Hi, our warehouse customers want to stop pushing loaded racks about by hand. I'd like us to build a low laser-navigating AGV that drives under a rack, jacks it up, carries it off, and can turn its own body while the rack keeps facing the same way. We expect to sell 400 a year. Payload is 600 kg. The load's centre can be up to 80 mm off the middle and 500 mm above the rack's underside. The racks are fixed: 1.25 m square, with a flat, stiff steel underside 280 mm above the floor and legs 1.15 m apart in the clear both ways. Carry the legs at least 25 mm off the floor. There's a printed code in the middle of each underside and another on the floor below it, and the robot has to read both.

It should do at least 1.8 m/s empty and 1.3 m/s loaded, lift in 5 s, and turn a full rack a quarter turn in 4 s. Floors are level concrete, indoors, 5 to 40 °C, with joints up to 4 mm high. It has to work an eight-hour shift on a charge and find its own charger. Keep it under 190 kg with the battery, because that's what our customers' service tables take.

People walk the same aisles, so it has to meet ISO 3691-4. If it dies under a rack with a flat battery, one person must be able to lower the load and push the robot out. Build cost should stay under 9,000 euros, with tooling paid off over the first year's 400. How we make it and who supplies it is up to you.

The designer's answer:

## What the rack fixes

The robot turns between legs 1,150 mm apart, so the wheel axle, the turntable and the middle of the body share one vertical axis. I take a body of 950 x 650 mm with rounded ends. Its farthest point, on the bumper's corner, is 507 mm from that axis. Lowered height is 250 mm. A 60 mm stroke takes the plate to 310 mm, which puts the legs 30 mm off the floor.

The lift carries 600 kg plus about 40 kg of its own parts, or 6.3 kN. The centre must stay open, because one camera looks up and one looks down through it.

## Main choices

| Question | Chosen | Rejected, and why |
|---|---|---|
| Wheel grip, 170 to 770 kg | Each drive wheel shares a rocker with a front caster; rear casters share a swing axle | Rigid frame: a joint can unload a drive wheel. Springs: 2.8 kN of wheel load for a full rack exceeds the empty robot's whole 1.7 kN |
| Lift | Three ball screws round the centre | Scissor: arms at 10° need 6.3 kN / tan 10° = 36 kN. One central screw blocks the cameras |
| Keeping screws level | One motor and a sun gear | Three servos: two more motors, drives and brakes to pay for |
| Top plate | 12 mm aluminium, about 18 kg | Equally stiff steel weighs twice that and uses up the mass allowance |
| Covers | Vacuum-formed ABS | Injection moulds this large are hard to pay off over 400 robots |

## Grip and stability

The rocker pivots lie 150 mm ahead of the drive axle and 75 mm above the floor. About 37% of the weight rests on the drive wheels, so grip grows with the load. The swing axle turns ±1.25°, which is 5.7 mm across casters 260 mm apart.

The worst forward service stop is at 0.7 m/s² with the load raised and 80 mm forward. Its weight holds the rear down with 5.9 kN x 70 mm = 412 N m; its inertia lifts it with 420 N x 735 mm = 309 N m. In a reverse stop with the load 80 mm aft, each rear caster carries about 2.1 kN of its 2.45 kN.

## Torque and force

| Axis | Needed | Available |
|---|---|---|
| Each drive wheel | 24 N m: 770 kg at 0.5 m/s² plus 2% rolling drag, on a 90 mm radius | 31 N m rated, 77 peak: 750 W servo, 14:1 hub reducer |
| Lift | 6.3 kN | 9 kN rated: 400 W servo, 10:1 reducer, 5 mm lead |
| Turntable | 82 N m: 156 kg m² brought to 45°/s in 1.5 s | 175 N m rated: 200 W servo, 50:1 reducer, 26 teeth on 160 |

At 3,000 rpm the 180 mm wheels give 2.0 m/s. The reducer's own bearings carry the wheel.

## Lifting round an open centre

The screws stand 154 mm from the middle. The one that stands alone on its side takes 37% of a centred load, about 2.3 kN, through a two-row thrust bearing. Two hardened 25 mm columns take side forces and turning torque, which leaves the screws with thrust. The steel carrier holds a four-point slewing bearing and the turn drive. Nothing electrical turns with the plate, so no slip ring is needed. Spring brakes hold all driven axes without power.

## Making 400 a year

The cost limit favours flat, laser-cut parts and stock motors, reducers, screws and bearings.

| Pieces | Material | Process and what it asks |
|---|---|---|
| Floor plate, ribs, bridges, rocker plates | S355 | Laser, weld; tabs set the side ribs in the floor plate |
| Stringers, bumper rails | S235 | Laser; rails rolled |
| Lift base | 6061-T6 | Plasma, then all bearing and column seats in one set-up |
| Carrier | S355 | Laser; slewing seat and reducer pilot milled together |
| Columns, pivot pins | 42CrMo4 | Turn, induction harden, grind |
| Sun gear | 42CrMo4 | Laser, turn, hob |
| Screw gears, pinions | 16MnCr5 | Turn, hob, case harden |
| Load plate | 6061-T6 | Rout |
| Deck, lift cover, wheel houses | 5052 | Laser; the last two bent |
| Skirts | DC01 | Laser, four bends |
| End covers, side panels | ABS | Vacuum form, trim, paint |
| Wheel treads | TPU | Moulded over the rim; a crown and twelve pegs key it |

## Power, stopping and cables

The 48 V, 35 Ah pack lies across the rear. Its 91 lithium cells with nickel, manganese and cobalt stand five abreast, which takes 5 x 22 = 110 mm of the case's 126 mm. Two safety scanners watch both ends, and rubber edges back them up. From 2 m/s the empty robot brakes at 1.2 m/s² down to 1.5 m/s, then at 0.7, and stops within 2.6 m, inside a 2.8 m field. From 1.5 m/s loaded it needs 1.8 m. If the spring brakes have to stop a full rack alone, at 0.53 m/s² and after 0.2 s, it needs 2.4 m. The rack overhangs each scanner by 0.2 m, so a 2 m field would be too short, and the 2.8 m field serves at all speeds above 0.5 m/s. From 0.5 m/s the brakes alone need 0.34 m; a 0.4 m field would leave 0.2 m, so this one is 0.6 m. Up to 0.15 m/s a field of 0.3 m is enough, and lets the robot creep up to its dock. A safety relay reads both wheel encoders and picks the field.

Looms run outside the side ribs, over trays above the rockers, and cross through grommets. Leads to the rockers and the carrier hang in loops. A sprung key switch frees the wheels or lets the lift sink, and a portable 24 V pack can feed it.

## Assembly and service

1. Weld and coat the frame; fit the power and control plates.
2. Build the lift as a unit, level its carrier by the screw gears' teeth, and lower it in.
3. Fit rockers, swing axle, casters, wheel houses and wheels.
4. Fit battery, charging panel, deck, end covers and scanners.
5. Fit lift cover and load plate, then the side doors.

Each door comes off sideways after four screws from below, with the plate in place. The right door opens the fuses, the left one the controller. The battery leaves rearward.

## Check against the brief

| Target | Verdict |
|---|---|
| 600 kg, 80 mm off centre, 500 mm up | Met by calculation for tipping, caster load and drive forces in service stops; tipping in bends, with the load 80 mm to one side, has yet to be worked out and sets the speed there; strength of the whole load path to be tested |
| Under 280 mm; legs 25 mm up | Height met: 250 mm. Legs: 30 mm by the stroke; whether tilt and give under an off-centre load stay within the spare 5 mm is to be tested |
| Turn between legs 1.15 m apart | Met: 1,014 mm circle |
| 1.8 m/s empty, 1.3 loaded | Met: 2.0 and 1.5 |
| Lift in 5 s | Met: 60 / 16.7 = 3.6 s plus ramps |
| Quarter turn in 4 s | Met: 3.5 s with ramps |
| 4 mm joints | Missed for a standing start in reverse with the load aft, which is beyond the wheels and takes a run-up, see below; the rest to be tested |
| Eight hours on a charge | Not shown yet: 35 Ah x 46.8 V = 1,638 Wh, and 1,638 Wh / 145 W = 11.3 h, or 9.0 h once the cells have aged to 80%. But that 145 W is an assumed mean, and a full rack at a steady 1.5 m/s takes 151 N x 1.5 m/s = 227 W at the wheels alone. The mean has to be worked out from the customers' runs, lifts and waits. Iron phosphate cells would put only 24 Ah in the same bay: 1,152 Wh / 145 W = 7.9 h |
| Finds its charger; reads both codes | To be tested |
| 5 to 40 °C | To be tested; side panels grow 0.45 mm an end into 1 mm gaps |
| Under 190 kg | Met: 170 kg |
| ISO 3691-4 | To be tested, above all the wheel brakes and the scanner fields, with full and part-filled racks |
| Rescue with a flat battery | To be tested. Once the legs stand, only the lift's own 40 kg turns its motor back, with 0.39 kN x 5 mm / 2π x 44 / 34 / 10 = 0.04 N m before friction. If friction eats that, the plate stays against the rack, and the lift needs a means to drive it down |
| 9,000 euros | Not costed; parts, labour and the tooling's share over 400 robots have to be added up before release. One lift motor, laser-cut parts and formed covers serve it |

Trade-offs and open points:

- Starting in reverse from rest, with the rear casters against a 4 mm joint and the load 80 mm aft, takes about 3.6 kN x 0.5 = 1.8 kN. The wheels' peak is 2 x 77 N m / 90 mm = 1.7 kN, and their grip is less. The robot has to cross such a joint rolling. If it has stopped there, the controller first draws it 0.3 m forward, so that the casters have room to swing round, and then crosses at 0.3 m/s. At that speed a full rack and the robot carry 770 kg x (0.3 m/s)² / 2 = 35 J. The knock takes about a tenth of it, and lifting the rear takes 3.6 kN x 4 mm = 14 J. The run-up is still to be tested, and if something stands close ahead, the robot has to wait. Whether the buyer can live with that wait is still to be asked; if not, the rear casters need larger wheels, and more room under the battery for them; stronger drives alone would only slip.
- A hard stop on the spring brakes with the load forward could make the frame nod onto its rear buffers, and tip a full rack where people walk. The load's own weight holds the rear down up to 412 N m / (600 kg x 735 mm) = 0.93 m/s². Brakes as strong as their motors, 2.4 N m, would slow a full rack at 1.2 m/s², so the wheel motors have brakes of 1.3 to 1.6 N m. These give 2 x 1.6 N m x 14 / 90 mm = 498 N at most, or 0.65 m/s², and rolling drag adds 0.2. A part-filled rack stops harder. The worst, of about 170 kg, slows at 1.66 m/s² and lifts the rear with 207 N m; its weight holds against that with 117 N m, and the frame's own 120 kg or more with another 120 kg x 9.81 m/s² x 150 mm = 177 N m. The price is a longer stop, which has to be measured against the scanner fields.
- The battery's cells burn more readily than iron phosphate ones. I take them for their density, in a steel case and tested to IEC 62619.
- At its stop the swing axle lies 5.5 mm under the battery. Whether bending stays within that is still to be tested.
- The door screws are reached through 25 mm of ground clearance, so they need a low angled driver.

To the buyer: the wheel brakes, the scanner fields and the run-up at joints rest on sums so far. All three hold up the robot's release until they are proven with a full rack, and the brakes and the scanner fields also with part-filled ones, which the same brakes slow harder.

design.py (build123d, millimetres) builds the pieces and their assembly, and ends with product, the parts list, where each made piece names the folder of its shop programs. Its other words: bodies: what moves as one, the first standing still; joins: how the copies of a body hold; joints: a tree, each at 0 in the pose drawn; stops: copies that meet at the end of a range; couples: gears, screws, belts and cables; rolls: how it runs on the floor; cables: drawn only; order: each copy with the way it comes from, and how far; show: about six seconds of the product at work; along: threaded on before the wire is fixed; carries: the load of its use; yearly: how many are made in a year; spec: the ratings, loads, sizes and flows of such a product; drives: what moves each axis; tools: tool points with their payload. Part 1 of 5:

FILE: design.py
"""Rotary jacking transport robot for 600 kg, with laser navigation. The front is at -x, the left side at -y."""
import functools
import itertools
import math

from build123d import *


LENGTH, WIDTH, HEIGHT, GROUND = 950, 650, 250, 25
SIDE_Y = WIDTH / 2

# Plan of both ends: a flat arc, two round corners, two slanted flanks; it turns inside a circle of 1015
END_X, END_R, END_ANGLE, CORNER_R, FLANK_ANGLE, FLANK_X = 456, 800, 18.6, 45, 22, 340
SEAM_X = 330  # where end covers and side panels meet

# Formed covers
WALL, COVER_Z, COVER_TOP, TOP_CHAMFER, BLEND = 3, 58, 219, 5, 5
BAND_X = 333  # the end cover flares out to the side panel from FLANK_X to here
FRONT_LEDGE, REAR_LEDGE = (167, 182, 12), (142, 153, 10)  # chamfer's foot, top, run
FRONT_TOWER = [(378, 36, 3), (398, 44, 10), (398, 62, 10), (388, 75, 3)]  # the raised part, from the scanner's niche outward
FRONT_TOWER_X, FRONT_TOWER_R, FRONT_TOWER_IN = 358, 25, 1.5
REAR_TOWER_X, REAR_TOWER_R = 398, 20
SHOULDER_Z, CROWN_Z, CROWN_X, SHOULDER_X = 198, 208, 135, 155  # foot of the side chamfer, and its rise over the wheel
PANEL_IN_Y = 288  # inner edge of the side panel's top flange, which slides in between stringer and deck
BOND_T, BOND_EDGE, BOND_LEG = 1, 2, 3  # acrylic foam tape between side panel and skirt: on it the ABS grows and shrinks over the steel
SIDE_T, SIDE_TOP, SIDE_X = WALL - BOND_T, COVER_TOP - BOND_T / 2, SEAM_X - 1  # side panel: its flange has play above and below, its ends room to grow
ARCH_Z, ARCH_R, SKIRT_ARCH_R = 88, 110, 100
LOBE_Z, LOBE_X, BAY_Z, BAY_X, LOBE_R = 60, 221, 180, 322, 27
TAB_X, TAB_W, TAB_H, TAB_RUN, TAB_R = 166, 13, 1, 3, 6.5  # a tab under each lobe
DECK_T, DECK_Y = 3, 303
DECK_PLAN = [(-372, 39, 3), (-392, 47, 4), (-392, 60, 4), (-382, 73, 4), (-354, 286, 12), (-332, DECK_Y, 12), (332, DECK_Y, 12), (REAR_TOWER_X - 3, 274, 16)]
DECK_OPENING = (-218, 196, 198)  # from x, to x, half width
DECK_STRIP, DECK_STRIP_Y = (630, 13), 281  # it carries the deck, beside that flange
DECK_SIDE_SCREWS = [(x, DECK_STRIP_Y) for x in (-300, -120, 120, 300)]
FRONT_COVER_SCREW, REAR_COVER_SCREW = (343, 225), (364, 240)

# Corner lights
LIGHT_ANGLE, LIGHT_U, LIGHT_L, LIGHT_Z, LIGHT_H, LIGHT_R = 30, 8, 96, 77.5, 13, 4.5
LENS_T, LENS_PLAY, LENS_FLANGE, LENS_DRAFT = 2.4, 0.4, (122, 22), 1
LENS_BOSSES, LENS_BOSS_D, LENS_PILOT, LIGHT_BOARD_W = [(-54, 0), (54, 0)], 6, 2.4, 452
LIGHT_BOARD, BOARD_T, LIGHT_PLUG_U = (118, 18), 1.6, 42

# Skirts and what they carry; with its side panel each is a service door
SKIRT_T, SKIRT_Y, SKIRT_FLANGE, SKIRT_TOP, SKIRT_CROWN, SKIRT_X = 2, SIDE_Y - WALL, 22, 195, 204, SEAM_X - 0.5
SKIRT_SCREWS = [(s * x, 309) for s in (-1, 1) for x in (135, 285)]  # driven from below
STOP_X, STOP_Z, CUP_D, CUP_FLOOR_D, CUP_DEPTH, PANEL_HOLE = 285, 145, 53, 40, 39, 22.3  # 22 mm panel devices to IEC 60947-5-1
BUTTONS = [(245, 149), (294, 149)]
PORTS, PORT_SIZE, PORT_PITCH = [(250.5, 148), (290.5, 148)], (15, 13), 27  # panel-mount RJ45
NAMEPLATE_AT, NAMEPLATE, NAMEPLATE_PITCH = (-175, 44), (82, 12, 1), 72

# Bumpers
RAIL_T, BUMPER_Z, BUMPER_H, BUMPER_R = 3, 33, 23, 3
BUMPER_OUT = LENGTH / 2 - END_X
BUMPER_FOOT, BUMPER_WALL = 5.5, 2  # between them the edge gives 8.5
BUMPER_SCREWS, BUMPER_LEADS, LEAD_HOLE = (-15, -7, 7, 15), (-17, 17), 6.5  # degrees along the end's arc
CAP, CAP_R, CAP_SCREW = (FLANK_X - BAY_X - 0.4, 22, 27.5), 2, (331, 311)

# Scanners: head centre, body along x and y, foot height, screw pitch
FRONT_SCANNER, REAR_SCANNER = (421.5, 57, 62, 139, (42, 50)), (426, 47, 60, 110, (32, 50))
SCANNER_BODY_H, SCANNER_R, STANDOFF_Y = 43, 6, 46
SCANNER_PLAY, SCANNER_FLANGE_T, SCANNER_FLANGE_GAP = 2, 3, 1  # the cover touches neither body nor flange
SCANNER_PEGS, SCANNER_PEG_D, SCANNER_PEG_L = [(0, -20), (0, 20)], 4, 3  # they keep a scanner's aim when it is taken off and put back
PANEL_W, PANEL_Z, PANEL_TOP, PANEL_X = 140, 62, 106, 458  # charging panel in the front end
EYE_BOX, EYE_WINDOW, EYE_BACK, EYE_SCREWS = (90, 23, 18), (84, 20), 433, [(-38, 7), (38, 7)]  # depth camera over the panel, hung under the scanner's stand
EYE_Z, RELEASE_ANGLE, RELEASE_Z = 123.5, -9.5, 130  # the brake release lies beside the camera, within the nose's outline

# Load plate
PLATE_L, PLATE_T, PLATE_CORNER_R, PLATE_END_R, PLATE_HOLE = 924, 12, 70, 720, 90
PLATE_Z, HOIST_PITCH = HEIGHT - PLATE_T, 300
WINDOW_D, WINDOW_T, WINDOW_SEAT_D, WINDOW_SINK = 104, 5, 105, 6  # it keeps hands and dirt out of the lift, and lies under the load face

# Welded frame
FLOOR_T, RIB_T, RIB_Y, RIB_TOP, STRINGER_T = 5, 5, 200, 212, 4
FLOOR_TOP, RIB_OUT = GROUND + FLOOR_T, RIB_Y + RIB_T
RIB_FRONT, CROSS_RIB_X, BULKHEAD_X, WELD = -283, (196, -226), 259, 5
RIB_TABS, RIB_TAB, SLOT_PLAY = (-250, 130, 270), (30, 4), 0.3  # they set each side rib in slots of the floor plate
WHEEL_NOTCH, CASTER_WELL = [(239, 44, 20), (279, SKIRT_ARCH_R, 25), (SIDE_Y + 10, SKIRT_ARCH_R, 0)], 140
LOOM_HOLE, LOOM_HOLE_D, REAR_WAY, REAR_WAY_D = (230, 60), 44, (-40, 50), 24  # the rear way takes the rear scanner's leads under the swing axle
STRINGER_REAR_Y = 228  # behind the bulkhead the battery stands between the stringers
STRINGER_PLAN = [(-352, RIB_Y), (BULKHEAD_X, RIB_Y), (BULKHEAD_X, STRINGER_REAR_Y, 4), (376, STRINGER_REAR_Y), (376, 255, 8), (325, 296, 8), (-325, 296, 8), (-352, 255, 8)]

# Drive wheels
WHEEL_D, WHEEL_W, WHEEL_OUT, RIM_D, TREAD_R = 180, 40, SKIRT_Y - SKIRT_T - 3, 154, 3  # the tyre runs behind the skirt's arch, and can't meet it
AXLE_Z, WHEEL_IN = WHEEL_D / 2, WHEEL_OUT - WHEEL_W
HUB_D, HUB_FLANGE_D, HUB_FLANGE_T, HUB_CAP_T, WHEEL_RATIO = 114, 148, 10, 5, 14
WHEEL_SCREW_PCD, WHEEL_SINK_D, WHEEL_SCREW_SINK, PLUG_ANGLE, PLUG_D, PLUG_SINK, CAP_SCREW_PCD = 135, 14, 9, -22.5, 15, 5, 67
CROWN_D, CROWN_FOOT, CROWN_RUN, PEGS, PEG_D, PEG_L = 166, 3, 3, 12, 8, 4  # a crown keys the tread sideways, pegs in its holes against the torque
SPINDLE_D, SPINDLE_FLANGE_D, SPINDLE_PCD, HUB_BORE = 80, 124, 108, 100

# Wheel houses: they keep what the tyres throw, and fingers, out of the bays of the electrics
HOUSE_T, HOUSE_X, HOUSE_Y, HOUSE_DEPTH, HOUSE_ROOF, HOUSE_GAP = 1.5, 105, WHEEL_IN - 6.5, 48.5, 44.5, 0.3
HOUSE_HOLE, HOUSE_MOUTH, HOUSE_FOOT_X, HOUSE_FOOT = HUB_FLANGE_D + 4, 110, 122, (5, 26)  # the hole passes over the hub's flange
HOUSE_FOOT_SCREWS, HOUSE_ROOF_SCREWS = ([(s * x, y) for s in (-1, 1)] for x, y in ((114, 286), (85, DECK_STRIP_Y)))

CASTER_X, CASTER_Y, CASTER_D, CASTER_TRAIL, CASTER_W, CASTER_TWIN = 334, 130, 75, 26, 22.5, 27
CASTER_H, CASTER_PLATE, CASTER_PLATE_T, CASTER_PITCH, FORK_W, FORK_T = 100, 94, 6, 76, 55, 3

PIVOT_X, PIVOT_Z, ROCK, PIN_D, PIN_PLAY = -150, 75, 2.25, 20, 0.04
BUSH_D, BUSH_L, BUSH_FLANGE = 23, 15, 1.5
ARM_IN, ARM_T, ARM_BOSS_R, ARM_FOOT, CASTER_ARM_T, GUSSET_X, GUSSET_T = WHEEL_IN - 27, 15, 63, 47, 12, -303, 6
ARM_OUT = ARM_IN + ARM_T
BEARER_L, BEARER_W, BEARER_EAR, BEARER_TOP, PIVOT_HUB_D, HUB_PLAY = 50, 90, 12, PIVOT_Z + 19, 40, 0.6
PIVOT_HUB_L = BEARER_W - 2 * BEARER_EAR - 2 * BUSH_FLANGE - HUB_PLAY
BEARER_SIDE_SCREWS = [(PIVOT_X + x, z) for x in (-17, 17) for z in (50, 102)]
BEARER_FOOT_SCREWS = [(PIVOT_X + x, RIB_OUT + 38) for x in (-15, 15)]
KEEPER, KEEPER_PITCH, KEEPER_Z, PIN_GROOVE_D = (42, 18, 3), 24, 57.4, 17
BRACE, BRACE_X = (42, 80), [PIVOT_X + s * (BEARER_L / 2 + 10) for s in (-1, 1)]  # between rib and floor, beside each bearer
BUFFER_X, BUFFER_D, BUFFER_H = (-310, 89), 20, 15  # of hard polyurethane: they catch a nod before the motors reach the sun gear and the ribs

SWING, SWING_T, SWING_TONGUE, TONGUE_PLAY, SWING_WEB_T, SWING_WEB_X = 1.25, 8, 26, 2, 5, 36
SWING_WEB = [(80, CASTER_H, 0), (80, CASTER_H - 8, 3), (18, PIVOT_Z - 30, 20)]
BRIDGE_T, BRIDGE_GAP, BRIDGE_Z, BRIDGE_TOP, BRIDGE_FOOT = 8, CASTER_PLATE + 6, 76, 118, 60
BRIDGE_X, FRAME_REAR = (CASTER_X - BRIDGE_GAP / 2 - BRIDGE_T, CASTER_X + BRIDGE_GAP / 2), CASTER_X + BRIDGE_GAP / 2 + BRIDGE_T
SWING_HUB_L, SWING_SPAN, SWING_KEEPER_Z = BRIDGE_GAP - 2 * BUSH_FLANGE - HUB_PLAY, BRIDGE_GAP + 2 * BRIDGE_T, 2 * PIVOT_Z - KEEPER_Z

# Servo motors: flange, pilot, bolt circle, screw, shaft, shaft length, stator, brake, encoder; IEC 60072 flanges
WHEEL_SERVO = (80, 70, 90, 6, 19, 35, 85, 40, 22)
LIFT_SERVO = (80, 70, 90, 6, 14, 30, 52, 26, 20)
TURN_SERVO = (80, 70, 90, 6, 14, 30, 44, 26, 20)
SERVO_FLANGE_T, PILOT_H = 8, 3

# Planetary reducers of size 64, with an output flange to ISO 9409-1-31.5-4-M5; their lengths run from the motor's face to that flange
LIFT_REDUCER_L, TURN_REDUCER_L, LIFT_RATIO, TURN_RATIO = 72, 85, 10, 50
REDUCER_D, REDUCER_NOSE, REDUCER_PILOT, REDUCER_PILOT_L, REDUCER_FLANGE, REDUCER_FLANGE_T, REDUCER_PCD, REDUCER_ADAPTER_T = 70, 62, 64, 7, 86, 6, 79, 12
OUT_D, OUT_BORE, OUT_PCD, OUT_END, OUT_PROUD, OUT_THREAD, OUT_RECESS = 40, 20, 31.5, 19.5, 3, 7, 2  # a pinion's recess centres it on the flange
DOWEL_D, DOWEL_L, DOWEL_WAY, ARBOR_D = 5, 10, 5.1, 12
COLLAR_D, COLLAR_W, COLLAR_SLIT, COLLAR_SCREW_X, COLLAR_SEAT, COLLAR_Z, HUB_COLLAR_Z, HUB_COLLAR_ANGLE = 42, 11, 1.5, 14, 4, 17.7, 5.5, 15
SHAFT_KEY = (5, 16, 3)  # DIN 6885: width, length, depth in the shaft

# Lift. Three ball screws stand round the open centre, under the slewing ring, and a sun gear makes them turn as one: they take the load
#   and its moments as plain thrust, 2.3 kN at most under a centred 600 kg. Two columns take side forces and the turntable's torque
STROKE, OVERRUN, LEAD, SCREW_D, SCREW_TOP, SCREW_WAY, SCREW_ANGLES = 60, 1, 5, 20, 203, 24, (0, 126, -126)
MODULE, BACKLASH, SUN_TEETH, SCREW_TEETH, LIFT_TEETH, RING_TEETH, TURN_TEETH = 2, 0.15, 120, 34, 44, 160, 26
GEAR_Z, GEAR_W, GEAR_HUB_D, HUB_WAY, RECESS_D, RECESS = 33, 12, 28, 32, 22, 5  # the recess takes the washer and screw on the shaft's end
END_WASHER = (6.4, 17, 3)  # DIN 6340: it spans the gear's bore, and clamps gear and thrust bearing
BASE_Z, BASE_T, CARRIER_Z, CARRIER_T, CARRIER_HOLE, LEAD_IN = 47, 35, 190, 12, 190, 0.5
BASE_TOP, CARRIER_TOP, SHAFT_END = BASE_Z + BASE_T, CARRIER_Z + CARRIER_T, GEAR_Z + RECESS
BASE_PLAN = [(192, -58, 8), (192, 132, 12), (70, 132, 12), (70, 95, 12), (-52, 95, 12), (-52, 197, 10), (-124, 197, 10), (-124, 175, 10), (-218, 175, 35), (-218, 78, 35), (-130, 58, 25),
             (-130, -60, 25), (-200, -96, 20), (-200, -153, 20), (-124, -168, 12), (-124, -197, 10), (-52, -197, 10), (-52, -95, 12), (62, -95, 12), (100, -58, 20)]
POSTS = [(x, s * y) for s in (-1, 1) for x, y in ((-106, 186), (-70, 186), (179, 46))]  # each beside a rib
POST_D, POST_SPIGOT, POST_SPIGOT_L, POST_SINK, HEAD_BORE, KEY_WAY = 16, 10, 8, 7, 11, 14
THRUST, THRUST_RACE, THRUST_PCD = (15, 60, 25), 40, 46  # bearing of each screw: bore, outside, width
SEAT_Z, REDUCER_Z = BASE_TOP - THRUST[2], GEAR_Z + GEAR_W - OUT_RECESS + OUT_END
SUN_BEARING, SUN_SEAT_D, SUN_LIP, SUN_WINDOWS = (80, 100, 10), 99.97, 96, (168, 48, 8)  # 61816, N7 in the gear; windows: circle, diameter, count
SUN_HUB_D, SUN_HUB_BORE, SUN_HUB_FLANGE, SUN_HUB_IN = 74, 66, 86, 15
NUT_D, NUT_L, NUT_FLANGE, NUT_FLANGE_T, NUT_FLATS, NUT_PCD, NUT_TOP = 36, 51, 58, 10, 44, 47, 139  # DIN 69051 for 20 x 5
SLEEVE_D, SLEEVE_PCD, SLEEVE_TOP, SLEEVE_SINK, NUT_PILOT = 64, 52, CARRIER_Z + 0.5, 6.5, 3  # all five sleeves sit on faces milled in one set-up
COLUMNS, COLUMN_D, COLUMN_PLAY, COLUMN_PRESS, COLUMN_WASHER = [(150, 100), (-168, -125)], 25, 0.04, 0.04, (10.5, 30, 2.5)
GUIDE_BUSH, GUIDE_BORE, GUIDE_SPIGOT, GUIDE_SPIGOT_L, GUIDE_STEP, GUIDE_NECK, GUIDE_NECK_D = (28, 20, 35), 31, 38, 6, 106, (160, 172), 48
GUIDE_FOOT, COLUMN_TOP = BASE_TOP + OVERRUN + BUSH_FLANGE, GUIDE_STEP + STROKE + OVERRUN  # hard stops: the bush on the base, the sleeve's step under the column's washer
CARRIER_PLAN = [(190, -168, 8), (190, 144, 8), (10, 144, 40), (-70, 163, 20), (-124, 163, 10), (-124, 72, 20), (-140, 45, 40), (-140, -40, 40), (-206, -98, 20), (-206, -168, 20)]
LIFT_COVER_T, LIFT_COVER_POST, LIFT_COVER_SCREWS = 2, 15, [(-112, -153), (180, -158), (-112, 153), (180, 134)]
SHROUD_GAP, SHROUD_DEPTH = 2, 67  # the cover's walls stay in the deck's opening over the whole stroke, so no edge shears
LIMIT_SIZE, LIMIT_GAP, LIMIT_LEAD, LIMIT_THREAD, LIMIT_W, LIMIT_T, LIMIT_SET = (26, 12, 7), 2, 8, 6, 28, 3, 3
LIMIT_X, LIMIT_Y = COLUMNS[0][0] - SLEEVE_D / 2 - LIMIT_GAP - LIMIT_SIZE[2], COLUMNS[0][1]
LIMIT_Z = (GUIDE_FOOT + STROKE, GUIDE_NECK[0])  # both sensors see a guide sleeve, until its foot or its neck leaves one at an end of the stroke

# Turntable
RING_Z, RING_H, RACE_D, RING_BORE, INNER_PCD, OUTER_PCD = 206, 22, 261, 210, 232, 284
SPIGOT_D, SPIGOT_H = RING_BORE - 0.05, 3  # cut in one set-up with the ring's seat and the reducer's pilot, it holds the mesh's centres within 0.08
ADAPTER_D, ADAPTER_BORE, ADAPTER_T, PLATE_PCD, PLATE_CHAMFER = 306, 250, 10, 278, 1
PINION_ANGLE, PINION_H = -40, 26
TURN_REDUCER_Z = RING_Z + OUT_RECESS - OUT_END
SPACER_T = SLEEVE_TOP - TURN_REDUCER_Z  # under the carrier; it keeps the reducer's nose below the ring's teeth
PINION_AT = tuple(MODULE * (RING_TEETH + TURN_TEETH) / 2 * f(math.radians(PINION_ANGLE)) for f in (math.cos, math.sin))
ZERO_R, ZERO_ANGLE = 139, -67.5

# Electrics: length, width, height, then x and z on the ribs
DRIVE_BOX, WHEEL_DRIVE_AT, DRIVE_SOCKETS, OUTLET, OUTLET_Z = (100, 64, 30), (-140, 154), ((-27, -9, 9, 27), (-20, -4)), (22, 14), 20  # the motor's outlet is in one end
BASE_DRIVE_Y, CHOPPER_BOX, CHOPPER_AT, CHOPPER_SOCKET = 62, (100, 60, 36), (128, 164), (20, -12)  # lift and turn drives lie on the lift base, the brake chopper on the floor plate
CONTROLLER_BOX, CONTROLLER_AT, CONTROLLER_SOCKETS = (171, 118, 38), (160, 147), (range(-60, 61, 20), (-44, -24, -4))
RELAY_BOX, RELAY_AT, RELAY_SOCKETS = (96, 48, 42), (156, 62), (range(-30, 31, 12), (-15, 0, 15))
CONVERTER_BOX, CONVERTER_AT, CONVERTER_SOCKETS = (84, 56, 32), (104, 76), ((-22,), (-19, -4))
CONTACTOR_BOX, CONTACTOR_AT, STUD_X, STUD_H = (56, 40, 44), (176, 76), 9, 8
FUSE_BOX, SPEAKER_BOX, FUSE_AT, FUSE_SOCKETS = (70, 26, 24), (70, 50, 20), (305, 66), ((-16, 16), (0,))
SOUND_SLOT, SOUND_SLOTS, SOUND_PITCH, SOUND_AT = (9, 68), 8, 14, (250, -250)
ANTENNA_BOX, ANTENNA_AT = (20, 70, 4), (412, -120)  # x and y: one sticks under the plastic ledge of each end cover
EAR_T, EAR_IN, SOCKET_DEPTH = 2, 5, 6
POWER_BOARD, POWER_BOARD_AT, POWER_BOARD_POST = (170, 80), (158, 158), 8
POWER_BOARD_HOLES = [(-80, -35), (-80, 35), (80, -35), (80, 35), (8, 0)]  # the last post backs the fuses
PLUGS = {"battery": (-68, -28), "contactor": (-51, -28), "drives": (-34, -28), "left wheel": (-10, -30), "chopper": (16, -30), "lift": (40, -30), "turn": (62, -30),  # on the power board
         "minus": (-64, 28), "stop": (-46, 32), "converter": (-28, 30), "dock": (-6, 30), "cord": (36, 30), "right wheel": (62, 30)}
MOUNT_T, MOUNT_PLAN = 5, [(58, 38, 4), (205, 38, 4), (205, 86, 4), (252, 86, 4), (252, 209, 4), (58, 209, 4)]
MOUNT_SCREWS = [(66, 46), (184, 46), (66, 201), (244, 110)]
BATTERY, BATTERY_X, CLAMP_X, CLAMP_W, CLAMP_T = (126, 450, 96), 327, 368, 36, 3
CLAMP_SCREWS, BATTERY_SCREWS, BATTERY_THREAD = [(CLAMP_X, z) for z in (70, 94)], [(CLAMP_X, BRIDGE_TOP + z) for z in (26, 66)], 10
HANGERS, BEND = [(-215, 270), (140, 270)], 3.2
TRAY_T, TRAY_L, TRAY_Z, TRAY_Y, TRAY_LIP, TRAY_SCREWS, CLINCH_HOLE = 2, 120, 175, HOUSE_Y - 1.5, 22, [(-45, 257), (45, 257)], 5.4  # it keeps the looms off the rocker
STAND_T, STAND_W, STAND_Y, STAND_FOOT, STAND_X, STAND_SCREW_Y = 4, 53, 72, 23, 419.5, 89
CAMERA, CAMERA_Z, CAMERA_FOOT_X, CAMERA_STAND_T = (30, 36, 34), (106, 144), 46, 3
SOCKET_WALL, SWITCH_WALL, CONTACT_T, CONTACT_STUD, CONTACT_THREAD, CONTACT_NUT_H, PANEL_R = 12, 7, 4, 14, 18, 5.2, 4
LUG_T, LUG_OUT, LUG_L = 1, 11, 10
CHARGE_BACK, CHARGE_FACE, CHARGE_Z, CONTACT_Y, CONTACT_D, CONTACT_WELL, SOCKET_Y = 432, 448, 84, 17, 22, 22.4, 51
NICHE_Y, NICHE_H, NICHE_R = 31, 38, 7  # switch and socket stand in niches that are open to the side: 17 for a finger on each side of the knob

# Stop buttons
ESTOP_D = 22  # threaded body in the hole
ESTOP_COLLAR = 29.5  # collar diameter
ESTOP_COLLAR_H = 11  # collar height
ESTOP_HEAD = 30  # mushroom head diameter
ESTOP_HEAD_H = 19  # head height
ESTOP_RISE = 39  # head's top above the panel
ESTOP_TRAVEL = 5  # travel to the latch
ESTOP_PANEL = 2  # panel thickness that it is drawn for
ESTOP_MAX_PANEL = 5  # thickest panel
ESTOP_NUT = 29  # fixing ring diameter
ESTOP_NUT_H = 6  # fixing ring height
ESTOP_DEEP = 47  # depth behind the panel's front
ESTOP_BLOCK_W = 10  # width of one contact block
ESTOP_BLOCK_L = 38  # length of the contact blocks
ESTOP_BLOCKS = 2  # contact blocks side by side
ESTOP_SCREW = 5.5  # head of a terminal screw, turned from behind

# Start and reset buttons
START_BARREL = 22  # barrel thread, major diameter
START_HEAD = 25  # head diameter
START_HEAD_H = 2.2  # head height
START_BUTTON = 17  # button diameter
START_RAISE = 0.3  # how far the button stands above the head
START_TRAVEL = 3  # button travel
START_THREAD_L = 16  # threaded length behind the panel's front
START_DEPTH = 30  # depth behind the panel's front, without the tabs
START_TABS = [[-5.5, 0], [0, 0], [5.5, 0], [0, -5.5], [0, 5.5]]  # tabs' places, x and y
START_TAB_L = 7  # tab length
START_NUT = 25  # nut across flats
START_PANEL = 2  # panel thickness for which the nut is drawn
START_RING = [19.4]  # diameter of the light ring

# Key switch of the brake release; its key comes out in the middle position, and isn't drawn
RELEASE_BEZEL, RELEASE_RIM, RELEASE_FACE, RELEASE_BARREL, RELEASE_DEPTH, RELEASE_TURN = 30, 9, 19, 16, 45, 45
RELEASE_LUG, RELEASE_NOTCH, RELEASE_NUT_H, RELEASE_BLOCK, RELEASE_PITCH = 11.5, 4, 4, (9.8, 40), 20

# Screws: pitch, clearance hole
PITCH = {3: 0.5, 4: 0.7, 5: 0.8, 6: 1, 8: 1.25, 10: 1.5}
CLEAR = {3: 3.4, 4: 4.5, 5: 5.5, 6: 6.6, 8: 9, 10: 11}
THREAD = {4: 12, 5: 13, 6: 13, 10: 25}  # depth of blind threads
SUNK = 2.24  # head of an ISO 10642 screw, in diameters
LOW = (Align.CENTER, Align.CENTER, Align.MIN)
CUT = Mode.SUBTRACT
UP, DOWN = (0, 0, 1), (0, 0, -1)


def polar(r, angle, x=0, y=0):
    return (x + r * math.cos(math.radians(angle)), y + r * math.sin(math.radians(angle)))


def ring_of(d, count, start=0, x=0, y=0):
    return [polar(d / 2, start + 360 * k / count, x, y) for k in range(count)]


def four(dx, dy, x=0, y=0):
    return [(x + a * dx / 2, y + b * dy / 2) for a in (-1, 1) for b in (-1, 1)]


def pair(points):
    """The points and their mirror images across the x axis."""
    return [(p[0], s * p[1]) for s in (-1, 1) for p in points]


def whole(half):
    """An outline that is symmetric about the x axis, from its +y half."""
    return [*half, *((p[0], -p[1], *p[2:]) for p in reversed(half))]


def rounded(points):
    """A face from corners (x, y) or (x, y, radius)."""
    spots, runs = [Vector(*p[:2]) for p in points], []
    for k, p in enumerate(points):
        here, r = spots[k], p[2] if len(p) > 2 else 0
        back, on = (spots[k - 1] - here).normalized(), (spots[(k + 1) % len(spots)] - here).normalized()
        half = math.radians(back.get_angle(on)) / 2
        middle = here + (back + on).normalized() * (r / math.sin(half) - r) if r else None
        runs.append((here + back * (r / math.tan(half)), middle, here + on * (r / math.tan(half))))
    edges = []
    for k, (a, middle, b) in enumerate(runs):
        if (a - runs[k - 1][2]).length > 1e-6:
            edges.append(Edge.make_line(runs[k - 1][2], a))
        if middle is not None:
            edges.append(Edge.make_three_point_arc(a, middle, b))
    face = Face(Wire(edges))
    return face if face.normal_at().Z > 0 else -face


def oblong(x0, x1, y0, y1, r=0):
    return rounded([(x0, y0, r), (x1, y0, r), (x1, y1, r), (x0, y1, r)])


def centred(length, width, r=0, x=0, y=0):
    return oblong(x - length / 2, x + length / 2, y - width / 2, y + width / 2, r)


def disc(d, x=0, y=0):
    return Pos(x, y) * Face(Wire.make_circle(d / 2))


def inset(points, by):
    """The corners of an anticlockwise outline, moved inward."""
    out = []
    for k, (x, y, r) in enumerate(points):
        (ax, ay, _), (cx, cy, _) = points[k - 1], points[(k + 1) % len(points)]
        m, n = Vector(ay - y, x - ax).normalized(), Vector(y - cy, cx - x).normalized()
        shift = (m + n) * (by / (1 + m.dot(n)))
        out.append((x + shift.X, y + shift.Y, r and r - math.copysign(by, m.cross(n).Z)))
    return out


def strip(path, t):
    """The section of a bent strip along its centre line; the inner radius is one thickness."""
    spots, sides = [Vector(*p) for p in path], {1: [], -1: []}
    ways = [(b - a).normalized() for a, b in zip(spots, spots[1:])]
    for k, here in enumerate(spots):
        a, b = ways[max(k - 1, 0)], ways[min(k, len(ways) - 1)]
        turn, out = a.cross(b).Z, Vector(-a.Y - b.Y, a.X + b.X) / (1 + a.dot(b))
        for s in sides:
            p = here + out * (s * t / 2)
            sides[s].append((p.X, p.Y, 0 if abs(turn) < 1e-6 else t if turn * s > 0 else 2 * t))
    return rounded(sides[1] + sides[-1][::-1])


def slab(face, z0, z1, mode=Mode.ADD):
    extrude(Pos(0, 0, z0) * face, z1 - z0, dir=UP, mode=mode)


def bore(points, d, depth, way=DOWN, z=None):
    """Holes that start at the points and run along way; with z the points are (x, y)."""
    with Locations(*(Plane(p if z is None else (*p[:2], z), z_dir=way).location for p in points)):
        Cylinder(d / 2, depth, align=LOW, mode=CUT)


def sink(points, size, depth, way=DOWN, z=None):
    """Clearance holes, countersunk for ISO 10642."""
    bore(points, CLEAR[size], depth, way, z)
    with Locations(*(Plane(p if z is None else (*p[:2], z), z_dir=way).location for p in points)):
        Cone(SUNK * size / 2, size / 2, (SUNK - 1) * size / 2, align=LOW, mode=CUT)


def tap(points, size, depth, way=DOWN, z=None):
    """Blind threads, over the deeper hole of the tap drill."""
    bore(points, size, depth, way, z)
    bore(points, round(size - PITCH[size], 1), depth + 1.5 * PITCH[size], way, z)


def spin(profile, mode=Mode.ADD):
    """Revolves corners (radius, z) or (radius, z, fillet) about z."""
    revolve(Plane.XZ * rounded(profile), Axis.Z, mode=mode)


def sleeve(inner, outer, z0, z1, c=0):
    """The section of a ring, with chamfers c."""
    a, b = inner / 2, outer / 2
    if not c:
        return [(a, z0), (b, z0), (b, z1), (a, z1)]
    return [(a, z0 + c), (a + c, z0), (b - c, z0), (b, z0 + c), (b, z1 - c), (b - c, z1), (a + c, z1), (a, z1 - c)]


# ---------------------------------------------------------------- covers

CORNER = polar(END_R - CORNER_R, END_ANGLE, END_X - END_R)


def flank_y(x, by=0):
    """Where the flank, moved inward, crosses x."""
    px, py = polar(CORNER_R - by, 90 - FLANK_ANGLE, *CORNER)
    return py + (px - x) * math.tan(math.radians(FLANK_ANGLE))


def nose(by=0, start=SEAM_X - 20):
    """The plan of an end from x = start on, moved inward."""
    def side(s):
        a, m, b = (Vector(x, s * y) for x, y in (polar(CORNER_R - by, t, *CORNER) for t in (90 - FLANK_ANGLE, 45, END_ANGLE)))
        return Vector(start, s * flank_y(start, by)), a, m, b
    (p, a, m, b), (q, c, n, d) = side(1), side(-1)
    arc = Edge.make_three_point_arc
    return Face(Wire([Edge.make_line(q, c), arc(c, n, d), arc(d, (END_X - by, 0, 0), b), arc(b, m, a), Edge.make_line(a, p), Edge.make_line(p, q)]))


def tower(front, by, run=0):
    """The plan of an end cover's raised part, moved inward; run is what its top chamfer takes."""
    back = SEAM_X - 30
    if front:
        half = [*FRONT_TOWER, (FRONT_TOWER_X, flank_y(FRONT_TOWER_X, FRONT_TOWER_IN), FRONT_TOWER_R), (back, flank_y(back, FRONT_TOWER_IN), 0)]
        return rounded(inset(whole(half), by + run))
    half = [(REAR_TOWER_X, flank_y(REAR_TOWER_X, 0.3), REAR_TOWER_R), (back, flank_y(back, 0.3), 0)]
    return rounded(inset(whole(half), by + run))


def chamfered(plan, crown, bottom, foot, top, blend):
    """A block that narrows from its plan to its crown between foot and top; both edges of that chamfer are blended."""
    with BuildPart() as block:
        slab(plan, bottom, foot)
        loft([Pos(0, 0, foot) * plan, Pos(0, 0, top) * crown], ruled=True)
        fillet([e for e in block.edges() if e.bounding_box().size.Z < 0.01 and e.center().Z > bottom + 1 and e.center().X > SEAM_X - 10], blend)
    return block.part


@functools.cache
def end_form(front, by, bottom=COVER_Z - 10):
    """The outside of an end cover as a solid, or with by = WALL its inside."""
    foot, top, run = FRONT_LEDGE if front else REAR_LEDGE
    lean, mitre = math.atan2(run, top - foot), math.tan(math.radians(22.5))
    low, high = foot - by * math.tan(lean / 2), COVER_TOP - TOP_CHAMFER - by * mitre
    flare = (FLANK_X - BAND_X) / (SIDE_Y - flank_y(FLANK_X))
    shift = by * math.hypot(1, flare)
    with BuildPart() as form:
        add(chamfered(nose(by), nose(run + by * math.tan(math.pi / 4 - lean / 2)), bottom, low, top - by, BLEND - by))
        add(chamfered(tower(front, by), tower(front, by, TOP_CHAMFER + by * (mitre - 1)), bottom, high, COVER_TOP - by, BLEND - by))
        for s in (-1, 1):  # the flare toward the side panel, whose shoulder it carries on
            plan = rounded([(SEAM_X - 30, s * (SIDE_Y - 32)), (BAND_X - shift + 32 * flare, s * (SIDE_Y - 32)), (BAND_X - shift - 10 * flare, s * (SIDE_Y + 10)), (SEAM_X - 30, s * (SIDE_Y + 10))])
            band = Solid.extrude(Pos(0, 0, bottom) * plan, (0, 0, COVER_TOP - by - bottom))
            shoulder = Plane((0, s * SIDE_Y, SHOULDER_Z), z_dir=(0, s, 1)).offset(-by)
            band = band.split(shoulder, Keep.BOTTOM)
            face, deck = band.faces().sort_by(Axis.X)[-1], band.faces().sort_by(Axis.Z)[-1]
            add(band.fillet(BLEND - by, [*face.edges().sort_by(Axis.Z)[-2:], max(deck.edges(), key=lambda edge: s * edge.center().Y)]))
    return form.part


def light_plane(s=1):
    """Looks out through the corner light at +x, on the side s."""
    u, w = polar(1, s * (LIGHT_ANGLE + 90)), polar(1, s * LIGHT_ANGLE)
    return Plane((LIGHT_U * u[0], LIGHT_U * u[1], LIGHT_Z), x_dir=(*u, 0), z_dir=(*w, 0))


def scanner_window(front):
    x, long, wide = (FRONT_SCANNER if front else REAR_SCANNER)[:3]
    return centred(long + 2 * SCANNER_PLAY, wide + 2 * SCANNER_PLAY, SCANNER_R + SCANNER_PLAY, x)


def cover_holes(front):
    """Screws on the ledge, and under the deck."""
    return pair([((FRONT_SCANNER if front else REAR_SCANNER)[0], STANDOFF_Y)]), pair([FRONT_COVER_SCREW if front else REAR_COVER_SCREW])


PANEL_WINDOW = oblong(-PANEL_W / 2 - 1, PANEL_W / 2 + 1, COVER_Z - 10, PANEL_TOP + 1, 5)
EYE_OPENING = centred(EYE_WINDOW[0] + 1, EYE_WINDOW[1] + 1, (EYE_WINDOW[1] + 1) / 2, 0, EYE_Z)
RELEASE = Plane((*polar(END_R, RELEASE_ANGLE, END_X - END_R), RELEASE_Z), x_dir=(*polar(1, RELEASE_ANGLE + 90), 0), z_dir=(*polar(1, RELEASE_ANGLE), 0))
RELEASE_HOLES = [(RELEASE.from_local_coords((0, y, 1)), d) for y, d in ((RELEASE_LUG, RELEASE_NOTCH), (0, PANEL_HOLE))]


def end_cover(front):
    ledge = (FRONT_LEDGE if front else REAR_LEDGE)[1]
    on_ledge, on_top = cover_holes(front)
    with BuildPart() as cover:
        add(end_form(front, 0))
        add(end_form(front, WALL, COVER_Z - 20), mode=CUT)
        slab(oblong(SEAM_X, LENGTH, -SIDE_Y, SIDE_Y), COVER_Z, HEIGHT, Mode.INTERSECT)
        slab(scanner_window(front), ledge - 18, ledge + 1, CUT)
        for s in (-1, 1):
            extrude(light_plane(s).offset(LIGHT_BOARD_W) * centred(LIGHT_L, LIGHT_H, LIGHT_R), 50, dir=light_plane(s).z_dir, mode=CUT)
        if front:
            for window in (PANEL_WINDOW, EYE_OPENING):
                extrude(Plane.YZ.offset(END_X - 15) * window, 20, dir=(1, 0, 0), mode=CUT)
            for point, d in RELEASE_HOLES:
                bore([point], d, WALL + 2, -RELEASE.z_dir)
        bore(on_ledge, CLEAR[5], WALL, z=ledge)
        bore(on_top, CLEAR[5], WALL, z=COVER_TOP)
    return cover.part


def make_front_cover():
    return end_cover(True)


def make_rear_cover():
    return end_cover(False)


@functools.cache
def side_form(by, half=SEAM_X + 20):
    """The side panel's outside as a solid, or its inside; x along the robot, y up, z outward."""
    def section(x, foot):
        run, mitre, back = SIDE_TOP - foot, by * math.tan(math.radians(22.5)), SIDE_Y - 60
        return Plane.YZ.offset(x) * rounded([(COVER_Z - 20, back), (SIDE_TOP - by, back), (SIDE_TOP - by, SIDE_Y - run - mitre, BLEND - by), (foot - mitre, SIDE_Y - by, BLEND - by), (COVER_Z - 20, SIDE_Y - by)])
    with BuildPart() as form:
        loft([section(x, foot) for x, foot in ((-half, SHOULDER_Z), (-SHOULDER_X, SHOULDER_Z), (-CROWN_X, CROWN_Z), (CROWN_X, CROWN_Z), (SHOULDER_X, SHOULDER_Z), (half, SHOULDER_Z))], ruled=True)
    return form.part


def side_outline():
    """The side panel seen from the side: an arch, two lobes, two bays."""
    left, right = TAB_X - TAB_W / 2, TAB_X + TAB_W / 2
    tab = [(left - TAB_RUN, LOBE_Z, TAB_R), (left, LOBE_Z - TAB_H, 0), (right, LOBE_Z - TAB_H, 0), (right + TAB_RUN, LOBE_Z, TAB_R)]
    half = [(ARCH_R, ARCH_Z + ARCH_R, ARCH_R), (ARCH_R, LOBE_Z, LOBE_R), *tab, (LOBE_X, LOBE_Z, LOBE_R), (LOBE_X, BAY_Z, LOBE_R), (BAY_X, BAY_Z, LOBE_R), (BAY_X, COVER_Z, 0), (SIDE_X, COVER_Z, 0), (SIDE_X, COVER_TOP + 5, 0)]
    return rounded([*half, *((-x, z, r) for x, z, r in reversed(half))])


def make_side_panel():
    with BuildPart() as panel:
        add(side_form(0))
        add(side_form(SIDE_T), mode=CUT)
        slab(side_outline(), PANEL_IN_Y, SIDE_Y + 1, Mode.INTERSECT)
    return panel.part


def tape_outline():
    """Behind one half of a side panel: its lobe, the band over its bay, and its end leg."""
    x0, x1, low, band, top = ARCH_R + BOND_EDGE, LOBE_X - BOND_EDGE, LOBE_Z + BOND_EDGE, BAY_Z + BOND_EDGE, SKIRT_TOP - BOND_EDGE
    end = SKIRT_X - 2 * SKIRT_T
    return [(x0, low, LOBE_R), (x1, low, LOBE_R), (x1, band, LOBE_R), (end - BOND_LEG, band, LOBE_R), (end - BOND_LEG, low, 1), (end, low, 1), (end, top, 3), (x0, top, 3)]


def make_panel_tape():
    with BuildPart() as tape:
        slab(rounded(tape_outline()), 0, BOND_T)
    return tape.part


def deck_screws():
    """Through the strips, then through the end covers."""
    return pair(DECK_SIDE_SCREWS) + pair([(-FRONT_COVER_SCREW[0], FRONT_COVER_SCREW[1]), REAR_COVER_SCREW])


def make_deck():
    with BuildPart() as deck:
        slab(rounded(whole(DECK_PLAN)), 0, DECK_T)
        slab(oblong(*DECK_OPENING[:2], -DECK_OPENING[2], DECK_OPENING[2], 3), 0, DECK_T, CUT)
        sink(deck_screws(), 4, DECK_T, z=DECK_T)
    return deck.part


def make_deck_strip():
    with BuildPart() as spacer:
        slab(centred(*DECK_STRIP, 2), 0, WALL)
        bore([(x, 0) for x, _ in DECK_SIDE_SCREWS + HOUSE_ROOF_SCREWS], CLEAR[4], WALL, UP, 0)
    return spacer.part


@functools.cache
def behind_skin(by):
    """All that lies deeper than by under the corner's skin, as the lens sees it."""
    return light_plane().to_local_coords(Solid.extrude(Pos(0, 0, LIGHT_Z - 40) * nose(by), (0, 0, 80)))


def lens_plug(less, draft):
    """A drafted prism in the light's window."""
    at, rise = LIGHT_BOARD_W, 40
    grow = rise * math.tan(math.radians(draft))
    return Solid.make_loft([(Pos(0, 0, z) * centred(LIGHT_L - 2 * d, LIGHT_H - 2 * d, LIGHT_R - d)).outer_wire() for z, d in ((at, less - grow / 4), (at + rise, less + grow * 3 / 4))], ruled=True)


def make_light_lens():
    with BuildPart() as lens:
        add(lens_plug(LENS_PLAY, LENS_DRAFT) & behind_skin(0))
        add(Solid.extrude_taper(Pos(0, 0, LIGHT_BOARD_W) * centred(*LENS_FLANGE, 3), (0, 0, 40), LENS_DRAFT) & behind_skin(WALL))
        add(behind_skin(WALL + LENS_T), mode=CUT)
        add(lens_plug(LENS_PLAY + LENS_T, LENS_DRAFT) & behind_skin(LENS_T), mode=CUT)
        for x, y in LENS_BOSSES:
            add((Pos(x, y, LIGHT_BOARD_W) * Solid.make_cone(LENS_BOSS_D / 2, LENS_BOSS_D / 2 + 0.4, 30)) & behind_skin(WALL + 1))
            add((Pos(x, y, LIGHT_BOARD_W) * Solid.make_cone(LENS_PILOT / 2, LENS_PILOT / 2 - 0.3, 30)) & behind_skin(WALL + LENS_T - 0.6), mode=CUT)
    return lens.part


def skirt_face():
    """The skirt seen from outside, between its bends."""
    x, z, r = SKIRT_X - 2 * SKIRT_T, FLOOR_TOP + 2 * SKIRT_T, SKIRT_ARCH_R
    half = [(r, ARCH_Z + r, r), (r, z, 0), (BAY_X, z, 0), (BAY_X, COVER_Z, 0), (x, COVER_Z, 0), (x, SKIRT_TOP, 0), (CROWN_X - 5, SKIRT_TOP, 0), (CROWN_X - 15, SKIRT_CROWN, 0)]
    return [*half, *((-x, z, r) for x, z, r in reversed(half))]


def port_screws():
    return [(x + s * PORT_PITCH / 2, z) for x, z in PORTS for s in (-1, 1)]


def nameplate_screws():
    return [(NAMEPLATE_AT[0] + s * NAMEPLATE_PITCH / 2, NAMEPLATE_AT[1]) for s in (-1, 1)]


def skirt_openings(left):
    if left:
        return [disc(CUP_D, -STOP_X, STOP_Z), *(centred(*PORT_SIZE, 0.5, *p) for p in PORTS), *(disc(CLEAR[3], *p) for p in port_screws())]
    return [disc(CUP_D, -STOP_X, STOP_Z), *(disc(PANEL_HOLE, *p) for p in BUTTONS), *(disc(CLEAR[3], *p) for p in nameplate_screws())]


def skirt(left):
    """x to the right and y up as seen from outside; the outer face is z = 0."""
    t, x, z = SKIRT_T, SKIRT_X - SKIRT_T / 2, FLOOR_TOP + SKIRT_T / 2
    with BuildPart() as sheet:
        slab(rounded(skirt_face()), -t, 0)
        for s in (-1, 1):  # end flanges, and feet on the floor plate
            extrude(Plane.XZ.offset(-SKIRT_TOP) * strip([(s * (x - 10), -t / 2), (s * x, -t / 2), (s * x, -SKIRT_FLANGE)], t), SKIRT_TOP - COVER_Z, dir=(0, -1, 0))
            extrude(Plane.YZ.offset(s * SKIRT_ARCH_R) * strip([(z + 10, -t / 2), (z, -t / 2), (z, -SKIRT_FLANGE)], t), BAY_X - SKIRT_ARCH_R, dir=(s, 0, 0))
        for opening in skirt_openings(left):
            slab(opening, -t, 0, CUT)
        bore([(x, FLOOR_TOP, y - SKIRT_Y) for x, y in SKIRT_SCREWS], CLINCH_HOLE, t, (0, 1, 0))
    return sheet.part


def make_left_skirt():
    return skirt(True)


def make_right_skirt():
    return skirt(False)


CUP_PROFILE = [(PANEL_HOLE / 2, -CUP_DEPTH - 2), (CUP_D / 2 + 2, -CUP_DEPTH - 2), (CUP_D / 2 + 2, -SKIRT_T), (CUP_D / 2, -SKIRT_T),
               (CUP_D / 2, (CUP_D - CUP_FLOOR_D) / 2 - CUP_DEPTH), (CUP_FLOOR_D / 2, -CUP_DEPTH), (PANEL_HOLE / 2, -CUP_DEPTH)]


def make_stop_cup():
    with BuildPart() as cup:
        spin(CUP_PROFILE)
    return cup.part


def make_nameplate():
    with BuildPart() as plate:
        slab(centred(*NAMEPLATE[:2], 1.5), 0, NAMEPLATE[2])
        bore([(s * NAMEPLATE_PITCH / 2, 0) for s in (-1, 1)], CLEAR[3], NAMEPLATE[2], UP, 0)
    return plate.part


def bumper_screws(by, angles=BUMPER_SCREWS):
    """Places and outward directions along the end's arc."""
    return [((*polar(END_R - by, a, END_X - END_R), BUMPER_Z + BUMPER_H / 2), (*polar(1, a), 0)) for a in angles]


def make_bumper_rail():
    with BuildPart() as rail:
        slab(nose(-RAIL_T), GROUND, COVER_Z)
        slab(nose(0), GROUND, COVER_Z, CUT)
        for s in (-1, 1):  # square ends
            slab(Pos(FLANK_X, s * flank_y(FLANK_X)) * Rot(0, 0, -s * FLANK_ANGLE) * oblong(-60, 0, -10, 10), GROUND, COVER_Z, CUT)
        for at, way in bumper_screws(1):
            bore([at], CLEAR[4], RAIL_T + 2, way)
        for at, way in bumper_screws(1, BUMPER_LEADS):
            bore([at], LEAD_HOLE, RAIL_T + 2, way)
    return rail.part


def make_bumper():
    """Safety edge: a hollow rubber profile with its switch strip, on an aluminium foot."""
    path = Wire(nose(0, SEAM_X - 10).outer_wire().edges().sort_by(Axis.X)[1:])
    start = Plane(path @ 0, x_dir=(path % 0).cross(Vector(UP)) * math.copysign(1, (path % 0).cross(Vector(UP)).X), z_dir=path % 0)
    mid = (BUMPER_Z + BUMPER_H / 2) * start.y_dir.Z
    outer = rounded([(RAIL_T, mid - BUMPER_H / 2), (BUMPER_OUT, mid - BUMPER_H / 2, BUMPER_R), (BUMPER_OUT, mid + BUMPER_H / 2, BUMPER_R), (RAIL_T, mid + BUMPER_H / 2)])
    with BuildPart() as edge:
        sweep(start * outer, path)
        sweep(start * oblong(RAIL_T + BUMPER_FOOT, BUMPER_OUT - BUMPER_WALL, mid - 8, mid + 8, 2), path, mode=CUT)  # switch chamber
        split(bisect_by=Plane.YZ.offset(FLANK_X), keep=Keep.TOP)
        for at, way in bumper_screws(1):
            bore([at], 4, RAIL_T + BUMPER_FOOT + 2, way)
    return edge.part

def make_bumper_cap():
    with BuildPart() as cap:
        slab(centred(*CAP[:2], CAP_R), 0, CAP[2])
        tap([(0, 0)], 5, THREAD[5], UP, 0)
    return cap.part


def plate_outline():
    kx, ky = polar(PLATE_END_R - PLATE_CORNER_R, math.degrees(math.asin((SIDE_Y - PLATE_CORNER_R) / (PLATE_END_R - PLATE_CORNER_R))), PLATE_L / 2 - PLATE_END_R)
    meet = math.degrees(math.atan2(ky, kx - PLATE_L / 2 + PLATE_END_R))
    corner = lambda a, b, t: Vector(a * polar(PLATE_CORNER_R, t, kx, ky)[0], b * polar(PLATE_CORNER_R, t, kx, ky)[1])
    edges = [Edge.make_three_point_arc(*(corner(a, b, t) for t in (meet, 60, 90))) for a in (-1, 1) for b in (-1, 1)]
    edges += [Edge.make_three_point_arc(corner(a, -1, meet), (a * PLATE_L / 2, 0, 0), corner(a, 1, meet)) for a in (-1, 1)]
    edges += [Edge.make_line(corner(-1, b, 90), corner(1, b, 90)) for b in (-1, 1)]
    return Face(Wire(edges))


def scanner_screws(spec):
    return four(*spec[4])


def scanner(spec, flange, visor):
    """A body under the ledge, a flange over it, and a visor over the ledge's chamfer. flange: from x, to x; visor: to x, height."""
    long, wide, top = *spec[1:3], SCANNER_BODY_H + SCANNER_FLANGE_GAP + SCANNER_FLANGE_T
    with BuildPart() as body:
        slab(centred(long, wide, SCANNER_R), 0, top - SCANNER_FLANGE_T)
        slab(oblong(*flange, -wide / 2 - SCANNER_PLAY - 1, wide / 2 + SCANNER_PLAY + 1, 4), top - SCANNER_FLANGE_T, top)
        slab(oblong(0, visor[0], SCANNER_R - wide / 2, wide / 2 - SCANNER_R, 3), SCANNER_BODY_H - visor[1], SCANNER_BODY_H)
        for peg in SCANNER_PEGS:
            slab(disc(SCANNER_PEG_D - 0.04, *peg), -SCANNER_PEG_L, 0)
        chamfer(body.edges().group_by(Axis.Z)[0], LEAD_IN)
        bore(scanner_screws(spec), CLEAR[3], top, UP, 0)
        bore(scanner_screws(spec), 6, 10, z=top)
    return body.part


def make_front_scanner():
    return scanner(FRONT_SCANNER, (-41.5, 25.5), (32.5, 7))


def make_rear_scanner():
    return scanner(REAR_SCANNER, (-26, 27), (30, 3))


def scanner_head(d, h, back, foot, crown):
    """A conical window on a round foot, under a lid with a chamfer of crown; a column at its back carries the lid."""
    with BuildPart() as head:
        spin([(0, 0), (foot / 2, 0), (foot / 2, 1), (d / 2, 1), (d / 2 - 1.5, h - 6), (d / 2, h - 6), (d / 2, h - crown[1], 1), (d / 2 - crown[0], h, 1), (0, h)])
        for z0, z1, less in ((0, h - 6, 0.5), (h - 6, h - crown[1], 0)):
            slab(oblong(-d / 2 - 0.5 + less, back[0] - d / 2, less - back[1] / 2, back[1] / 2 - less, 2), z0, z1)
    return head.part


def make_front_scanner_head():
    return scanner_head(43, 37, (9, 26), 48, (4, 3))


def make_rear_scanner_head():
    return scanner_head(50, 38, (17, 42), 52, (3, 2))


def make_depth_camera():
    """x across the robot, y up, z outward from its back."""
    with BuildPart() as camera:
        slab(centred(*EYE_BOX[:2], 3), 0, EYE_BOX[2])
        slab(centred(*EYE_WINDOW, EYE_WINDOW[1] / 2), EYE_BOX[2], PANEL_X - EYE_BACK)
        chamfer(camera.faces().sort_by(Axis.Z)[-1].edges(), 1)
        bore([(x, EYE_BOX[1] / 2, z) for x, z in EYE_SCREWS], 3, 6, (0, -1, 0))
    return camera.part


# ---------------------------------------------------------------- frame

def ears(box, x=0, y=0):
    """The fixing holes of a cased module."""
    return four(box[0] - 2 * EAR_IN, box[1] - 18, x, y) if box[1] > 100 else [(x + s * (box[0] / 2 - EAR_IN), y) for s in (-1, 1)]


def stand_screws():
    return four(STAND_W - 24, 2 * STAND_SCREW_Y, STAND_X)


def ends(points):
    """The points at the rear, and the same at the front."""
    return [*points, *((-x, -y) for x, y in points)]


CHARGE_SCREWS = pair([(-(CHARGE_BACK + CHARGE_FACE) / 2, 34)])
CHOPPER_SCREWS = ears(CHOPPER_BOX, *CHOPPER_AT)
RIB_SCREWS = ears(DRIVE_BOX, *WHEEL_DRIVE_AT) + ears(FUSE_BOX, *FUSE_AT)
BUFFERS = pair([(x, ARM_IN + ARM_T / 2) for x in BUFFER_X])


def make_floor_plate():
    with BuildPart() as floor:
        slab(centred(2 * FLANK_X, 2 * SKIRT_Y), 0, FLOOR_T)
        for turn in (0, 180):
            slab(Rot(0, 0, turn) * nose(0, FLANK_X), 0, FLOOR_T)
            slab(Rot(0, 0, turn + 90) * rounded(whole(WHEEL_NOTCH)), 0, FLOOR_T, CUT)
        bore(four(2 * CASTER_X, 2 * CASTER_Y), CASTER_WELL, FLOOR_T, UP, 0)
        bore([(0, 0)], SUN_HUB_D + SLOT_PLAY, FLOOR_T, UP, 0)  # centres the lift; the camera looks through
        for x, y in pair([(x, RIB_Y + RIB_T / 2) for x in RIB_TABS]):
            slab(centred(RIB_TAB[0] + SLOT_PLAY, RIB_T + SLOT_PLAY, 0, x, y), 0, FLOOR_T, CUT)
        for k in range(SOUND_SLOTS):  # a grille before the speaker
            slab(centred(*SOUND_SLOT, SOUND_SLOT[0] / 2, SOUND_AT[0] + SOUND_PITCH * k, SOUND_AT[1]), 0, FLOOR_T, CUT)
        sink(pair(BEARER_FOOT_SCREWS), 6, FLOOR_T, UP, 0)
        sink(ends(pair([CAP_SCREW])) + CHARGE_SCREWS, 5, FLOOR_T, UP, 0)
        sink(pair(SKIRT_SCREWS + HOUSE_FOOT_SCREWS), 4, FLOOR_T, UP, 0)
        bore(BUFFERS + POSTS, 6, FLOOR_T, UP, 0)
        bore(ends(stand_screws()) + CHOPPER_SCREWS, 4, FLOOR_T, UP, 0)
    return floor.part


def make_side_rib():
    """x along the robot, y up."""
    notch, stop = SWING_TONGUE / 2 + TONGUE_PLAY, CASTER_H - RIB_OUT * math.tan(math.radians(SWING))
    with BuildPart() as rib:
        slab(rounded([(RIB_FRONT, FLOOR_TOP), (FRAME_REAR, FLOOR_TOP), (FRAME_REAR, BRIDGE_TOP), (BULKHEAD_X, BRIDGE_TOP), (BULKHEAD_X, RIB_TOP), (RIB_FRONT, RIB_TOP)]), 0, RIB_T)
        for x in RIB_TABS:
            slab(centred(RIB_TAB[0], 2 * RIB_TAB[1], 0, x, FLOOR_TOP), 0, RIB_T)
        slab(oblong(CASTER_X - notch, CASTER_X + notch, stop, RIB_TOP, TONGUE_PLAY - 0.5), 0, RIB_T, CUT)  # stop of the swing axle
        slab(oblong(-48, 48, 38, 192, 6), 0, RIB_T, CUT)  # the drive motor passes
        slab(oblong(72, 243, 117, 197, 5), 0, RIB_T, CUT)
        slab(oblong(-268, -205, 125, 193, 12), 0, RIB_T, CUT)
        bore([LOOM_HOLE], LOOM_HOLE_D, RIB_T, UP, 0)
        bore(BEARER_SIDE_SCREWS, CLEAR[6], RIB_T, UP, 0)
        bore(CLAMP_SCREWS, 6, RIB_T, UP, 0)
        bore(RIB_SCREWS + MOUNT_SCREWS, 4, RIB_T, UP, 0)
    return rib.part


def make_rib_brace():
    """x outward from the rib, y up; the corner clears the rib's weld."""
    wide, high = BRACE
    with BuildPart() as brace:
        slab(rounded([(WELD + 1, 0), (wide, 0), (wide, 10), (8, high), (0, high), (0, WELD + 1)]), 0, RIB_T)
    return brace.part


def cross_wall(holes):
    """x across the robot, y up."""
    with BuildPart() as wall:
        slab(oblong(-RIB_Y, RIB_Y, FLOOR_TOP, CASTER_H), 0, RIB_T)
        for hole in holes:
            slab(disc(REAR_WAY_D, *hole), 0, RIB_T, CUT)
    return wall.part


def make_cross_rib():
    """Without holes: it shuts the gears of the lift off from the caster wells."""
    return cross_wall(())


def make_bulkhead():
    return cross_wall([REAR_WAY])


def caster_screws(x, y):
    return four(CASTER_PITCH, CASTER_PITCH, x, y)


def mirrored(half):
    """An outline that is symmetric about the y axis, from its +x half."""
    return [*half, *((-p[0], *p[1:]) for p in reversed(half))]


SWING_KEEPER_SCREWS = [(s * KEEPER_PITCH / 2, SWING_KEEPER_Z) for s in (-1, 1)]


def make_caster_bridge():
    """x across the robot, y up; the casters swivel under its arms."""
    with BuildPart() as bridge:
        slab(rounded(mirrored([(BRIDGE_FOOT, FLOOR_TOP), (BRIDGE_FOOT, BRIDGE_Z, 20), (RIB_Y, BRIDGE_Z), (RIB_Y, BRIDGE_TOP)])), 0, BRIDGE_T)
        bore([(0, PIVOT_Z)], PIN_D, BRIDGE_T, UP, 0)
        bore([REAR_WAY], REAR_WAY_D, BRIDGE_T, UP, 0)
        bore(SWING_KEEPER_SCREWS, 5, BRIDGE_T, UP, 0)
    return bridge.part


STRINGER_THREADS = [p for p in deck_screws() if p[1] > 0] + HOUSE_ROOF_SCREWS


def make_stringer():
    with BuildPart() as plate:
        slab(rounded(STRINGER_PLAN), 0, STRINGER_T)
        for x0, x1 in ((-310, -230), (-200, -60), (-30, 30), (60, 125), (155, 215)):
            slab(oblong(x0, x1, RIB_Y + 24, 272, 12), 0, STRINGER_T, CUT)
        bore(STRINGER_THREADS, 4, STRINGER_T, UP, 0)
        bore(HANGERS + TRAY_SCREWS, CLEAR[4], STRINGER_T, UP, 0)
    return plate.part


HOUSE_FLAT = (HOUSE_X - 2 * HOUSE_T, FLOOR_TOP + 2 * HOUSE_T, RIB_TOP - 2 * HOUSE_T)  # where the bends of cheeks, feet and roof begin
